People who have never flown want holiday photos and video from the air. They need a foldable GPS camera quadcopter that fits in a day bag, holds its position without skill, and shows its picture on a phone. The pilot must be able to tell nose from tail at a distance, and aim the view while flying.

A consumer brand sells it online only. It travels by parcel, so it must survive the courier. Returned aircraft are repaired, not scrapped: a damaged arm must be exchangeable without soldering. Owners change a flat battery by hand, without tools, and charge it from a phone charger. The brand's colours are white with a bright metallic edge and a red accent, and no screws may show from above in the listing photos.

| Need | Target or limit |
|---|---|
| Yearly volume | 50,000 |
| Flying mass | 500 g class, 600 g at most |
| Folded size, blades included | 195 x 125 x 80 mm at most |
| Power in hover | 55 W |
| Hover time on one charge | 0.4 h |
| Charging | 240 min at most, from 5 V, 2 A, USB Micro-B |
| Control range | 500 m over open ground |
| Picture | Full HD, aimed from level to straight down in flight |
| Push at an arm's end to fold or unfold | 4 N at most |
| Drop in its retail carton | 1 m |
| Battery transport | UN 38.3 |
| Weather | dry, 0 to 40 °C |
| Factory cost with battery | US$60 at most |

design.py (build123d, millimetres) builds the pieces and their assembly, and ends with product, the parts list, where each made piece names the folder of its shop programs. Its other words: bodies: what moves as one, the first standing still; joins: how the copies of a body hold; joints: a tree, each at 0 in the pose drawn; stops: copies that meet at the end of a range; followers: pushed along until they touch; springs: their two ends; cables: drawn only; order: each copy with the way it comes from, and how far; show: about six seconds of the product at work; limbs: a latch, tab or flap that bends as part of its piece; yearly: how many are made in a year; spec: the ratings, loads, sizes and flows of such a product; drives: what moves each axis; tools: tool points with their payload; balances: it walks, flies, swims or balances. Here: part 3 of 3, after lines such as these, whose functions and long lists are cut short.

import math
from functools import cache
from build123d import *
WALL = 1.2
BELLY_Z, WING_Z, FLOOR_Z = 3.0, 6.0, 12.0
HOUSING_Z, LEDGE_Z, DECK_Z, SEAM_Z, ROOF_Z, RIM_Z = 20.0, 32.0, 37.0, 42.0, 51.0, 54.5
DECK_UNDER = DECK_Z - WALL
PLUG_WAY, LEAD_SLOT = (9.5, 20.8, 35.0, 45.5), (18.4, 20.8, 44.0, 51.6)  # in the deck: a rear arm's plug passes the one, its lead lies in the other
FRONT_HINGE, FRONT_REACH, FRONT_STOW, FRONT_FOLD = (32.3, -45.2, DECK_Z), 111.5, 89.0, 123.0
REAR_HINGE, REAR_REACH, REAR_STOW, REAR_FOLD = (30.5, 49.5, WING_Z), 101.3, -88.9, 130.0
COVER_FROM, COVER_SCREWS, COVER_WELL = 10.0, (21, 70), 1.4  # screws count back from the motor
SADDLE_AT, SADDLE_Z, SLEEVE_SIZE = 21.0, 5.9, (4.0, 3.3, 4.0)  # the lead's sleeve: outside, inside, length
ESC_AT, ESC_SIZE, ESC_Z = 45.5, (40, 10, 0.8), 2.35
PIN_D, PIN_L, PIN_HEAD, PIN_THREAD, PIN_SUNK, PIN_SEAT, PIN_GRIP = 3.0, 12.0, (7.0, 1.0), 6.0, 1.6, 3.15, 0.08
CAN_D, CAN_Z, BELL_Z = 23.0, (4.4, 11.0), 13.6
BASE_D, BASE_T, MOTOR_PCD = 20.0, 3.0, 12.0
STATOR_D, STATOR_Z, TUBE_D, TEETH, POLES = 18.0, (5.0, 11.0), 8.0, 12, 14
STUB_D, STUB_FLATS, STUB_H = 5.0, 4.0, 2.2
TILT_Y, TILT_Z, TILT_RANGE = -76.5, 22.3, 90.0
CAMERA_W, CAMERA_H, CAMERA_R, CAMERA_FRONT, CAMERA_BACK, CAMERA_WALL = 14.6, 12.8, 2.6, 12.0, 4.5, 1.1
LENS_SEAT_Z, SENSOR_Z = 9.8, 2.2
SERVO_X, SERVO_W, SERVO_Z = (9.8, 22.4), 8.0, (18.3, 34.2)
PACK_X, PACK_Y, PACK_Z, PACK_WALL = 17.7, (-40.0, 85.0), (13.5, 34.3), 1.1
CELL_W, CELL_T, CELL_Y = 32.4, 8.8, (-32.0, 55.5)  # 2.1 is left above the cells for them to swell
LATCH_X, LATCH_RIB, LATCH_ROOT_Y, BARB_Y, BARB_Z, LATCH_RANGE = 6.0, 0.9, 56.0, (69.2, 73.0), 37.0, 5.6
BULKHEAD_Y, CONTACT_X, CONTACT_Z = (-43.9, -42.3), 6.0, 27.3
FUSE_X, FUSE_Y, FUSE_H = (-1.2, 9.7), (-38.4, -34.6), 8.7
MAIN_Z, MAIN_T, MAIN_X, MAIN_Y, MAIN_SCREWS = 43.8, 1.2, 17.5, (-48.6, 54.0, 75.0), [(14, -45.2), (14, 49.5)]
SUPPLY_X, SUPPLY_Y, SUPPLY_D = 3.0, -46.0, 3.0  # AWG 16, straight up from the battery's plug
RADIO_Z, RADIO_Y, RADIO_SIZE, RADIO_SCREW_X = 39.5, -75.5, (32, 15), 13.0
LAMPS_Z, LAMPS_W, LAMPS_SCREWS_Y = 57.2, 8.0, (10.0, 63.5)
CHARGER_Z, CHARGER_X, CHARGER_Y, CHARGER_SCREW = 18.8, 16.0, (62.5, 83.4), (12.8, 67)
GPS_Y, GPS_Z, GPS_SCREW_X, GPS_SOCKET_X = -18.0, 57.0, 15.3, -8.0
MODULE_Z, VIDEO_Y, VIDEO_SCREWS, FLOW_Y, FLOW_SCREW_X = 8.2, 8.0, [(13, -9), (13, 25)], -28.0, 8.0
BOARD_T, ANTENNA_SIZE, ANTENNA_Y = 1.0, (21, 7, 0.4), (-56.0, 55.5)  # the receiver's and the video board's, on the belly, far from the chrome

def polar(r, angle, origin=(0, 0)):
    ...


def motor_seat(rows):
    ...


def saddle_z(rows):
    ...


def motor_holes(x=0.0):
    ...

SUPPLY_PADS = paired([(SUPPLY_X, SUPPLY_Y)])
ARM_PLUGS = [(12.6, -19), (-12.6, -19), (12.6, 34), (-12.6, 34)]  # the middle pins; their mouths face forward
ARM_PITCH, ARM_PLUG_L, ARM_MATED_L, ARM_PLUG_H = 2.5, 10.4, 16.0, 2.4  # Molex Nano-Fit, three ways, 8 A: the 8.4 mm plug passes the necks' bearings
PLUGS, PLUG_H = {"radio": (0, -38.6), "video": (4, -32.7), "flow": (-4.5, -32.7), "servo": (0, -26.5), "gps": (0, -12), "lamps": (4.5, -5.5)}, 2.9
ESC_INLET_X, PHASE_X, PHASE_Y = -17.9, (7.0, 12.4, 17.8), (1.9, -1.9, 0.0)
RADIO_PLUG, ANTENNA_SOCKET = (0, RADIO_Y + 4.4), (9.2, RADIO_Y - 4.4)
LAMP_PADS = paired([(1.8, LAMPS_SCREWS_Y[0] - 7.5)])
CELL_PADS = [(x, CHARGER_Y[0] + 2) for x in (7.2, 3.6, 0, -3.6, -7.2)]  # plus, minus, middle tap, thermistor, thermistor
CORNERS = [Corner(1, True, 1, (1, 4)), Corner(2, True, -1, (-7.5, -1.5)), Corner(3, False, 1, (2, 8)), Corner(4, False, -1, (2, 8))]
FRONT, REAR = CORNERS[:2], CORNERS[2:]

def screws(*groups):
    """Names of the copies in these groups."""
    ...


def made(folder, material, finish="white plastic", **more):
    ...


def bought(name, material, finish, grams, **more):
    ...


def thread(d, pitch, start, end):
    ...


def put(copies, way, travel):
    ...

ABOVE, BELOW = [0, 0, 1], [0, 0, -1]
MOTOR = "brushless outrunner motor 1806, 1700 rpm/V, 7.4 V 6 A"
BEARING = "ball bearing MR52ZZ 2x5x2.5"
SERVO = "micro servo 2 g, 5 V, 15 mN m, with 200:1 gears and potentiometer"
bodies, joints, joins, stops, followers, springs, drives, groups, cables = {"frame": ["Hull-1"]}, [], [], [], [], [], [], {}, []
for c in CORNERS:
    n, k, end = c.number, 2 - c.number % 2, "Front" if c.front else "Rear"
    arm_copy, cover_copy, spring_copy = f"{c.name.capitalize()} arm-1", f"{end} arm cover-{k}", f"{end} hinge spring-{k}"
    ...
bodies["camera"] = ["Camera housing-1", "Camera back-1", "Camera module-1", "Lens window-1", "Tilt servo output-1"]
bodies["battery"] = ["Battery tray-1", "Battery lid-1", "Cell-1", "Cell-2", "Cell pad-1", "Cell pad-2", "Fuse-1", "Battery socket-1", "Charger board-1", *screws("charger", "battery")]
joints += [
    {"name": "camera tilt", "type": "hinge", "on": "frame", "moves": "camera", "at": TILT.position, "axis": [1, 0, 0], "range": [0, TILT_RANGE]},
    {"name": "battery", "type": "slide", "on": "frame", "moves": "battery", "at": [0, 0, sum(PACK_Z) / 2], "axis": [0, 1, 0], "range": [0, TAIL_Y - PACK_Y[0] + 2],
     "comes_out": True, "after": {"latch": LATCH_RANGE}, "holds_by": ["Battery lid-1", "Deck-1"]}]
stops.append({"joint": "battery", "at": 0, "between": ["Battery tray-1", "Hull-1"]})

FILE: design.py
drives.append({"joint": "camera tilt", "by": ["Tilt servo-1", "Tilt servo output-1"], "rated": 0.008, "peak": 0.015, "speed": 300})
# Antennas and pads are self-adhesive, the cells lie on double-sided tape, and the fuse is bedded in silicone
joins += [["Camera back-1", "Camera housing-1", "glue"], ["Lens window-1", "Camera housing-1", "glue"], ["Camera module-1", "Camera housing-1", "glue"],
          ["Tilt servo output-1", "Camera housing-1", "press"], ["Power key-1", "Flight board-1", "solder"],
          ["Cell-1", "Battery tray-1", "glue"], ["Cell-2", "Cell-1", "glue"], ["Fuse-1", "Battery tray-1", "glue"],
          *([f"Deck cap-{k}", "Deck-1", "glue"] for k in (1, 2)),
          *([f"Antenna-{k}", "Belly cover-1", "glue"] for k in (1, 2)), *([f"Cell pad-{k}", "Cell-2", "glue"] for k in (1, 2))]


def group(name, steps=None):
    return {"group": name, "steps": steps or groups[name]}


def propeller_on(c):
    return [put(f"@{c.name} propeller", ABOVE, 20), put(f"Hub screw-{c.number}", ABOVE, 15), put(f"Propeller cap-{c.number}", ABOVE, 10)]


order = [
    *(group(f"{c.name} {part}") for c in CORNERS for part in ("motor", "cover", "propeller")),
    *(group(f"{c.name} arm") for c in FRONT),
    *(group(f"{c.name} arm", groups[f"{c.name} arm"] + propeller_on(c)) for c in REAR),
    group("camera", [{"put": ["Camera housing-1"]}, put("Lens window-1", [0, -1, 0], 10), put("Camera module-1", [0, 1, 0], 15), put("Camera back-1", [0, 1, 0], 12),
                     put(["Tilt servo-1", "Tilt servo output-1"], [1, 0, 0], 10)]),
    group("belly", [{"put": ["Belly cover-1"]}, put(["Video board-1", "Flow camera-1", "Antenna-1", "Antenna-2"], ABOVE, 15), put(screws("modules"), ABOVE, 12)]),
    group("flight board", [{"put": ["Flight board-1"]}, put("Power key-1", ABOVE, 10)]),
    group("panel", [{"put": ["Top panel-1"]}, put(["Red strip-1", "GPS module-1"], BELOW, 15), put("Lamp board-1", BELOW, 12), put(screws("lamp board", "gps"), BELOW, 12)]),
    group("battery", [{"put": ["Battery tray-1"]}, {"put": ["Charger board-1"], "path": [[0, -0.5, 0], [0, 0, 25]]}, put(screws("charger"), ABOVE, 25),
                      put(["Cell-1", "Fuse-1"], ABOVE, 25), put(["Cell-2", "Battery socket-1"], ABOVE, 15), put(["Cell pad-1", "Cell pad-2"], ABOVE, 10),
                      put("Battery lid-1", ABOVE, 10), put(screws("battery"), BELOW, 25)]),
    {"put": ["Hull-1"]},
    put("@camera", ABOVE, 35), put(["Nose insert-1", "Battery plug-1"], ABOVE, 35),
    put("Tilt bracket-1", ABOVE, 25), put(screws("bracket"), ABOVE, 20), put("Receiver board-1", ABOVE, 10), put(screws("receiver"), ABOVE, 10),
    put("Deck-1", ABOVE, 15), put(screws("housings"), ABOVE, 12), put(["Deck cap-1", "Deck cap-2"], ABOVE, 10), put(screws("ledges"), BELOW, 35),
    *(put(f"@{c.name} arm", ABOVE, 60) for c in FRONT), put(screws("front hinges"), BELOW, 35),
    put("Upper shell-1", ABOVE, 30), put(screws("upper shell"), ABOVE, 25),
    *(put(f"@{c.name} arm", BELOW, 35) for c in REAR),
    put("@belly", BELOW, 30), put(screws("belly", "wings", "rear hinges"), BELOW, 30),
    {"put": ["@flight board"], "path": [[0, -2.4, 0], [0, 0, 25]]}, put(screws("flight board"), ABOVE, 20),
    put("Chrome bevel-1", ABOVE, 15), put("@panel", ABOVE, 20), put(screws("panel"), BELOW, 65),
    *(step for c in FRONT for step in propeller_on(c)),
    put("@battery", [0, 1, 0], 130)]


# ---------------------------------------------------------------- cables
def placed(points, on):
    """Places and directions that are given in an arm's frame."""
    return [(tuple((on * Pos(place)).position), tuple((Location((0, 0, 0), on.orientation) * Pos(way)).position)) for place, way in points]


def run(body, *points):
    """Points along a cable on one body: each a place and a direction."""
    return [[body, [round(v, 2) for v in place], [round(v, 3) for v in Vector(way).normalized()]] for place, way in points]


def across(points, x=1, y=1):
    """The same points on the other side."""
    return [[(x * u, y * v, w) for u, v, w in pair] for pair in points]


def cable(d, colour, *runs):
    cables.append({"d": d, "finish": f"{colour} rubber", "through": [point for points in runs for point in points]})


def beside(points, side, sideways, over=0.0):
    """The way of one core of a lead, set off toward side and square to that; side is carried round the bends without twist."""
    side, before, core = Vector(side), Vector(points[0][1]).normalized(), []
    for place, way in points:
        way = Vector(way).normalized()
        side = way.cross(side - (before + way) * (side.dot(way) / (1 + before.dot(way)))).cross(way).normalized()
        core.append((Vector(place) + side * sideways + way.cross(side) * over, way))
        before = way
    return core


def flat_lead(cores, *points):
    """A point may have a third entry: the step there from core to core, toward the red one."""
    points = [(*point, (0.6, 0, 0))[:3] for point in points]
    for k in range(cores):
        core = [beside([(place, way)], step, Vector(step).length * ((cores - 1) / 2 - k))[0] for place, way, step in points]
        cable(0.6, (("red", "black") + ("white",) * 6)[k], run("frame", *core))


FORE, AFT, LEFT, MAIN_TOP = (0, -1, 0), (0, 1, 0), (1, 0, 0), MAIN_Z + MAIN_T
MATED_H, PLUG_PITCH = 6.3, 1.0


def into(plug, empty=0):
    """Down into a socket of the flight board. Pin 1 lies on the left and takes the red core; the last ways may stay empty."""
    x, y = PLUGS[plug]
    return [((x + empty * PLUG_PITCH / 2, y, MAIN_TOP + h), BELOW, (PLUG_PITCH, 0, 0)) for h in (MATED_H, PLUG_H)]


def stranded(points, sideways, over):
    """The way of one core of a twisted lead; each of its points has a place, a direction, and the side on which the cores lie."""
    return [beside([point[:2]], point[2], sideways, over)[0] for point in points]


# Each arm's lead is gripped by its sleeve and leaves through the neck on the hinge's axis, so that folding only twists it.
ARM_CORES = [  # across, colour, place in the lead, pad on the speed controller, way past the cover's boss, height there, pin of the plug
    (1.6, "red", (0.8, -0.35), 2.9, 3.4, 0.3, 0), (1.6, "black", (-0.8, -0.35), -2.9, -3.4, 0.3, 1), (1.0, "white", (0, 0.68), 0, 3.1, 1.7, -1)]
for c in CORNERS:
    limb, middle, top, seat, z = f"{c.name} arm", c.reach - ESC_AT, c.under + ESC_Z + ESC_SIZE[2], motor_seat(c.rows), saddle_z(c.rows)
    (x, y), (hinge_x, hinge_y, _), plug_z = ARM_PLUGS[c.number - 1], FRONT_HINGE if c.front else REAR_HINGE, MAIN_TOP + ARM_PLUG_H
    in_arm = [*(((SADDLE_AT + way * SLEEVE_SIZE[2] / 2, 0, z), (-1, 0, 0)) for way in (1, -1)), ((5.6, 0, 11.3), (-1, 0, 0.6))]
    if c.front:
        in_body = [((hinge_x - 0.4, hinge_y, 53.2), (-0.3, -0.3, 1), (-1, 0.4, 0)), ((25, -47.4, 58.2), (-1, -0.15, 0), (0, 1, 0.3)),
                   ((15.4, -47.6, 55), (-0.75, 0.25, -0.6), (0.3, 1, 0)), ((abs(x), -42, 49.4), (0, 1, -0.55), LEFT)]
    else:
        slot_x = sum(LEAD_SLOT[:2]) / 2
        in_body = [((hinge_x, hinge_y, 23), (-0.15, 0.2, 1), (1, -0.5, 0)), ((25, hinge_y, 30.4), (-1, 0, 0.8), FORE), ((slot_x, hinge_y, DECK_Z - WALL / 2), ABOVE, FORE),
                   ((slot_x - 0.4, hinge_y, 47), (-0.05, 0, 1), FORE), ((15.6, 41, 56), (-0.35, -1, 0.1), (-1, 0, -0.6)), ((abs(x), 13.4, 57.6), FORE, (-1, 0, 0)),
                   ((abs(x), 7.4, 52.6), BELOW, (-1, 0, 0))]
    # On the right the path is the mirror image, and the cores keep their order.
    in_body = [(*across([point[:2]], x=c.side)[0], (point[2][0], c.side * point[2][1], c.side * point[2][2])) for point in in_body]
    for d, colour, spot, pad_y, passing, lift, pin in ARM_CORES:
        at_board = [((middle + ESC_INLET_X, pad_y, top + d / 2), (-1, 0.2 * (passing - pad_y), 0.3 * lift)),
                    ((c.reach - COVER_SCREWS[1], passing, top + lift + (0.9 if c.front else 1.7)), (-1, -0.02 * passing, 0.3 * (not c.front)))]
        at_plug = [((x + pin * ARM_PITCH, y - length, plug_z), AFT) for length in (ARM_MATED_L, ARM_PLUG_L)]
        cable(d, colour, run(limb, *placed(at_board + beside(in_arm, AFT, spot[0], -spot[1]), c.hinge)), run("frame", *stranded(in_body, spot[0], -spot[1]), *at_plug))
    for x, y, passing, ending, colour in zip(PHASE_X, PHASE_Y, (4.4, -3.1, 3.0), (1.3, -1.3, 0), ("red", "black", "yellow")):
        cable(1.3, colour, run(limb, *placed([
            ((middle + x, y, top), (0.65, 0, 0.75)), ((middle + x + 3.4, (y + passing) / 2, top + 1.8), (1, 0.2 * (passing - y), 0)),
            ((c.reach - COVER_SCREWS[0], passing, top + 1.8), LEFT), ((c.reach - 10.6, ending, seat + 0.8), LEFT),
            ((c.reach - 7.2, ending, seat + STATOR_Z[0] - 0.9), ABOVE)], c.hinge)))

for (x, y), colour in zip(SUPPLY_PADS, ("red", "black")):
    cable(SUPPLY_D, colour, run("frame", ((x, y, DECK_UNDER), ABOVE), ((x, y, MAIN_Z), ABOVE)))
fuse_y, fuse_top = sum(FUSE_Y) / 2, PACK_Z[0] + PACK_WALL + FUSE_H
cable(SUPPLY_D, "red", run("battery", ((7.4, CELL_Y[0], 18.5), FORE), ((7.4, FUSE_Y[1], 18.5), FORE)))
cable(SUPPLY_D, "red", run("battery", ((2.8, fuse_y, fuse_top), ABOVE), ((2.8, fuse_y, CONTACT_Z), ABOVE)))
cable(SUPPLY_D, "black", run("battery", ((-3.6, CELL_Y[0], CONTACT_Z + 2), FORE), ((-3.6, PACK_Y[0] + 5.5, CONTACT_Z + 2), FORE)))
cable(1, "grey", run("battery", ((-9, CELL_Y[0], 20.3), FORE), ((-9, CELL_Y[0] - 3.6, 23.9), ABOVE), ((-9, CELL_Y[0], 27.5), AFT)))
for (x, y), z, colour in zip(CELL_PADS, (23, 27, 23, 27, 27), ("red", "black", "blue", "white", "white")):
    cable(0.9, colour, run("battery", ((x, CELL_Y[1], z), AFT), ((x, y - 3.6, z), AFT), ((x, y, CHARGER_Z + BOARD_T), BELOW)))

riser = [((5, -44, 9.6), FORE), ((5.4, -53, 16), ABOVE), ((6, -53, 43), ABOVE), ((5.4, -45, 53.6), AFT), ((4.2, -35.2, 53.8), AFT)]
# The receiver's socket faces the other way, so its lead makes half a turn and joins pin 1 to pin 1.
half_turn = [((0, -66 + 5 * k, 51 + 0.5 * k), (0, 1, 0.1), Vector(-0.7, 0, 0).rotate(Axis.Y, 45 * k)) for k in range(5)]
flat_lead(8, *(((*RADIO_PLUG, RADIO_Z + BOARD_T + h), ABOVE, (-PLUG_PITCH, 0, 0)) for h in (PLUG_H, MATED_H)), *half_turn, ((0, -41, 53.6), AFT, (0.8, 0, 0)), *into("radio"))
flat_lead(4, ((4.8, VIDEO_Y - 20, 10.5), FORE), *riser, *into("video"))
flat_lead(4, ((-1.5, FLOW_Y - 6.5, 10), FORE), *across(riser, x=-1), *into("flow", empty=1))
flat_lead(3, ((18, TILT_Y + SERVO_W / 2, 28), AFT), ((14, -59.5, 29), (-0.7, 0.6, 0.2)), ((7, -57, 36), ABOVE, (0.5, 0.4, 0)), ((6.6, -56, 49), (0, 0.3, 1)),
          ((3, -44, 55.6), (-0.3, 1, 0)), ((0, -29, 53.8), (0, 1, -0.1)), *into("servo"))
# The panel's two leads lie in loops of 90 mm and more, so that they are plugged in with the panel beside the body.
flat_lead(6, ((GPS_SOCKET_X, GPS_Y + 14, GPS_Z - 1.5), AFT), ((GPS_SOCKET_X + 1, 34, 55.6), AFT), ((GPS_SOCKET_X + 1.4, 36.6, 53), BELOW), ((GPS_SOCKET_X + 2, 34, 50.4), FORE),
          ((-3, 6, 51.4), (0.15, -1, 0.08)), ((0, -9.6, 53.7), FORE), *into("gps"))
way = [((-1.5, TILT_Y - SENSOR_Z, TILT_Z), (-0.7, 0.7, 0)), ((-6, TILT_Y, TILT_Z), (-1, 0, 0)), ((-12, TILT_Y, TILT_Z), (-1, 0, 0)), ((-16, -70, 20), (0, 1, -0.3)),
       ((-10, -58.5, 17), (1, 0.3, -0.1)), ((-2, -53, 12.8), (0.2, 0.7, -0.7)), ((-2.2, -46, 11.1), (-0.15, 1, 0)), ((-4.8, -35, 11), AFT), ((-4.8, VIDEO_Y - 20, 10.5), AFT)]
for k, colour in enumerate(("red", "white", "black", "green")):
    core = beside(way, ABOVE, *polar(0.43, 45 + 90 * k))
    cable(0.6, colour, run("camera", *core[:2]), run("frame", *core[2:]))
for (x, y), colour in zip(LAMP_PADS, ("red", "black")):
    lane = PLUGS["lamps"][0] + math.copysign(0.5, x)
    cable(0.9, colour, run("frame", ((x, y, LAMPS_Z), (0, 0.6, -0.8)), ((lane, 16, 55.2), AFT), ((lane, 39, 55.4), AFT), ((lane, 42, 52.4), BELOW), ((lane, 39, 49.4), FORE),
                           ((lane, 12, 50.4), (0, -1, 0.1)), ((lane, -2.5, 54.3), FORE), *(((lane, v, w), way) for (_, v, w), way, _ in into("lamps"))))
film_z = BELLY_Z + WALL + ANTENNA_SIZE[2] + 0.55
cable(1.1, "black", run("frame", ((*ANTENNA_SOCKET, RADIO_Z + BOARD_T + 1.3), (0, 1, 0.3)), ((7.6, -68, 43), (-0.3, 1, 0)), ((2.4, -58.6, 35), BELOW),
                        ((1.6, -57, 10.5), BELOW), ((-4, ANTENNA_Y[0], film_z), (-1, 0, 0))))
cable(1.1, "black", run("frame", ((0, VIDEO_Y + 18, MODULE_Z + BOARD_T + 1.3), AFT), ((0, ANTENNA_Y[1], film_z), AFT)))

# Rails:
#   7.4 V, 7.5 A in hover and 25 A at most: two cells in series, through a 25 A fuse, socket, plug and two short AWG 16 leads to the flight board's planes.
#   7.4 V, 6 A to each arm: from those planes through a P-channel switch and an 8 A fuse of its own.
#   5 V, 2 A: step-down converter on the flight board; video board and camera, GPS module, tilt servo, lamp board.
#   3.3 V, 0.8 A: regulator on the flight board; controller, gyro, barometer, receiver, flow camera.
#   5 V, 2 A from USB: the battery's charger, 8.4 V 0.9 A, by five leads to the cells, their middle tap and their thermistor; plus and tap are fused on its board.
#   3.3 V from the cells: the battery's gauge.
# Each motor, 6 A at the throttle's limit: three AWG 22 leads from the speed controller in its arm, which senses its back-EMF and switches the arm's lamp.
#   Two AWG 20 cores and the throttle's core run from there through the hinge to a keyed plug of 8 A a contact. The lead comes with that plug on, and is
#   soldered to the controller when the arm is built; the plug passes the neck's bearing and the deck, so that an arm is fitted and changed as a unit.
# Tilt servo and its potentiometer: a timer output, three-core lead. Camera: a lead through its right trunnion to the video board.
# Video board, flow camera and GPS: a serial port each, the compass I2C, by flat leads. Receiver: SPI, by a flat lead. Both antennas: coaxial leads.
#   No two of the flight board's signal sockets have the same number of ways.
# Lamp board: a transistor on the flight board, two leads. Power key: soldered to the flight board.
# A touch of the power key sets a latch that holds the converter and the four arm switches on, through any reset of the controller. Holding the key for
#   two seconds and letting go clears the latch without the controller and cuts the drives; the handset's stop command does so through the controller.
product = {
    "name": "Folding GPS camera quadcopter",
    "yearly": 50000,
    "pieces": {
        "Hull": made("hull", "ABS"),
        "Deck": made("deck", "ABS"),
        "Deck cap": made("deck_cap", "ABS"),
        "Upper shell": made("upper_shell", "ABS"),
        "Chrome bevel": made("chrome_bevel", "ABS", "chrome"),
        "Top panel": made("top_panel", "ABS"),
        "Red strip": made("red_strip", "PC", "#8c3a3e plastic"),
        "Belly cover": made("belly_cover", "ABS"),
        "Nose insert": made("nose_insert", "ABS"),
        "Tilt bracket": made("tilt_bracket", "ABS"),
        "Camera housing": made("camera_housing", "ABS"),
        "Camera back": made("camera_back", "ABS"),
        "Front left arm": made("front_left_arm", "PC-ABS"),
        "Front right arm": made("front_right_arm", "PC-ABS"),
        "Rear left arm": made("rear_left_arm", "PC-ABS"),
        "Rear right arm": made("rear_right_arm", "PC-ABS"),
        "Front arm cover": made("front_arm_cover", "PC-ABS"),
        "Rear arm cover": made("rear_arm_cover", "PC-ABS"),
        "Green lens": made("lamp_lens", "PC", "#3aa655 plastic"),
        "Red lens": made("lamp_lens", "PC", "#c0281e plastic"),
        "Hinge cam": made("hinge_cam", "acetal (POM)"),

        "Hinge follower": made("hinge_follower", "PA6"),
        "Front hinge spring": made("front_hinge_spring", "spring steel", "spring steel"),
        "Rear hinge spring": made("rear_hinge_spring", "spring steel", "spring steel"),
        "Hub": made("hub", "PA6-GF30"),
        "Link plate": made("link_plate", "PA6-GF30"),
        "Propeller cap": made("propeller_cap", "ABS"),
        "Blade A": made("blade_a", "PA6-GF30"),
        "Blade B": made("blade_b", "PA6-GF30"),
        "Battery tray": made("battery_tray", "PC-ABS V0"),
        "Battery lid": made("battery_lid", "PC-ABS V0"),
        "Cell pad": made("cell_pad", "foam", "black foam"),
        # The boards' colour is their solder mask
        "Flight board": made("flight_board", "FR4", "#1b1b1e plastic"),
        "Speed controller": made("speed_controller", "FR4", "#1b1b1e plastic"),
        "Receiver board": made("receiver_board", "FR4", "#1b1b1e plastic"),
        "Lamp board": made("lamp_board", "FR4", "#1b1b1e plastic"),
        "Charger board": made("charger_board", "FR4", "#1b1b1e plastic"),
        "Motor base": bought(MOTOR, "aluminium", "aluminium", 3, threads=[thread(2, 0.4, (x, y, 0), (x, y, BASE_T)) for x, y in motor_holes()]),
        "Motor stator": bought(MOTOR, "copper", "copper", 10),
        "Motor bell": bought(MOTOR, "steel", "polished aluminium", 8.5, threads=[thread(1.6, 0.35, (0, 0, BELL_Z + STUB_H), (0, 0, BELL_Z - 1.3))]),
        "Bearing inner ring": bought(BEARING, "steel", "steel", 0.07),
        "Bearing outer ring": bought(BEARING, "steel", "steel", 0.13),
        "Shaft clip": {"bought": "DIN6799 1.5"},
        "Hinge pin": bought("binding post, barrel 3 x 12 tapped M2, head 7 x 1", "steel", "steel", 0.8, threads=[thread(2, 0.4, (0, 0, 0), (0, 0, PIN_THREAD))]),
        "Lead sleeve": bought("PVC heat-shrink sleeve 4 x 3.3 x 4", "PVC", "black plastic", 0.03),
        "Tilt servo": bought(SERVO, "ABS", "black plastic", 2),
        "Tilt servo output": bought(SERVO, "acetal (POM)", "white plastic", 0.2),
        "Camera module": bought("CMOS camera module, Full HD, 120 degree M7 lens, 3.3 V", "PC", "black plastic", 1.5),
        "Lens window": bought("coated glass window 9.8 x 0.8", "glass", "#5c1a4a plastic", 0.15),
        "GPS module": bought("GPS and compass module with 25 mm patch antenna, 5 V 50 mA", "FR4", "#c9b48a plastic", 13),
        "Video board": bought("5 GHz Wi-Fi video module with heat sink and microSD slot, 5 V 0.5 A", "FR4", "#1d5a32 plastic", 8),
        "Flow camera": bought("optical flow camera module, 3.3 V 30 mA", "FR4", "black plastic", 1.5),
        "Antenna": bought("self-adhesive film antenna 2.4 and 5 GHz, 21 x 7, with U.FL lead", "FR4", "black plastic", 0.3),
        "Power key": bought("right-angle tactile switch PTS645V, 6 x 6, 12 V 50 mA", "PBT-GF30", "grey plastic", 0.4),
        "Cell": bought("lithium polymer cell 3.7 V 2800 mAh 15 C, with protection circuit and thermistor", "aluminium", "aluminium", 60),
        "Fuse": bought("low-profile mini blade fuse 25 A 58 V", "PA6", "grey plastic", 0.4),
        "Battery plug": bought("blade connector, plug, 4 blades, 30 A", "PA6-GF30", "black plastic", 2),
        "Battery socket": bought("blade connector, socket, 4 ways, 30 A", "PA6-GF30", "black plastic", 1.5),
        "Leg foot": {"bought": "FOOT 4.4x1", "finish": "grey rubber"},
        "Pod foot": {"bought": "FOOT 7x1", "finish": "grey rubber"},
        "Hub screw": {"bought": "ISO4762 M1.6x8 with nylon locking patch"},
        "Motor screw": {"bought": "ISO7045 M2x4 with nylon locking patch"},
        "Pod screw": {"bought": "ISO7045 M2x5 with nylon locking patch"},
        "Hinge screw": {"bought": "ISO7045 M2x6 with nylon locking patch"},
        "Screw 2x5": {"bought": "TAPPING 2x5"},
        "Screw 2x6": {"bought": "TAPPING 2x6"},
        "Screw 1.6x4": {"bought": "TAPPING 1.6x4"},
        "Screw 1.6x5": {"bought": "TAPPING 1.6x5"},
    },
    "bodies": bodies, "joins": joins, "joints": joints, "stops": stops, "followers": followers, "springs": springs, "drives": drives, "cables": cables, "order": order,
    "limbs": [{"name": "latch", "of": "Battery lid-1", "box": [[-LATCH_X - 0.5, LATCH_ROOT_Y, PACK_Z[1] - LATCH_RIB - 0.1], [LATCH_X + 0.5, PACK_Y[1] + 1, BARB_Z + 0.1]],
               "at": [0, LATCH_ROOT_Y, PACK_Z[1] + PACK_WALL / 2], "axis": [-1, 0, 0], "range": [0, LATCH_RANGE]}],
    "tools": [{"on": "Lens window-1", "at": [0, TILT_Y - CAMERA_FRONT, TILT_Z], "payload_kg": 0}],
    "balances": True,
    "show": [
        {"move": {f"{c.name} fold": c.fold for c in FRONT}, "seconds": 1},
        {"move": {f"{c.name} fold": c.fold for c in REAR}, "seconds": 1},
        {"move": {f"{c.name} blade {j}": abs(spread) for c in CORNERS for j, spread in enumerate(c.spreads, 1)}, "seconds": 0.8},
        {"light": True, "seconds": 0.3},
        {"move": {"camera tilt": TILT_RANGE, **{f"{c.name} spin": 1080 for c in CORNERS}}, "seconds": 1.8, "steady": True},
        {"move": {"camera tilt": 0, **{f"{c.name} spin": 2160 for c in CORNERS}}, "seconds": 1.8, "steady": True}],
    "spec": {"size": [None, 174, 70], "grams": 527, "volts": 7.4, "watts": 55, "run_hours": 0.4},
}
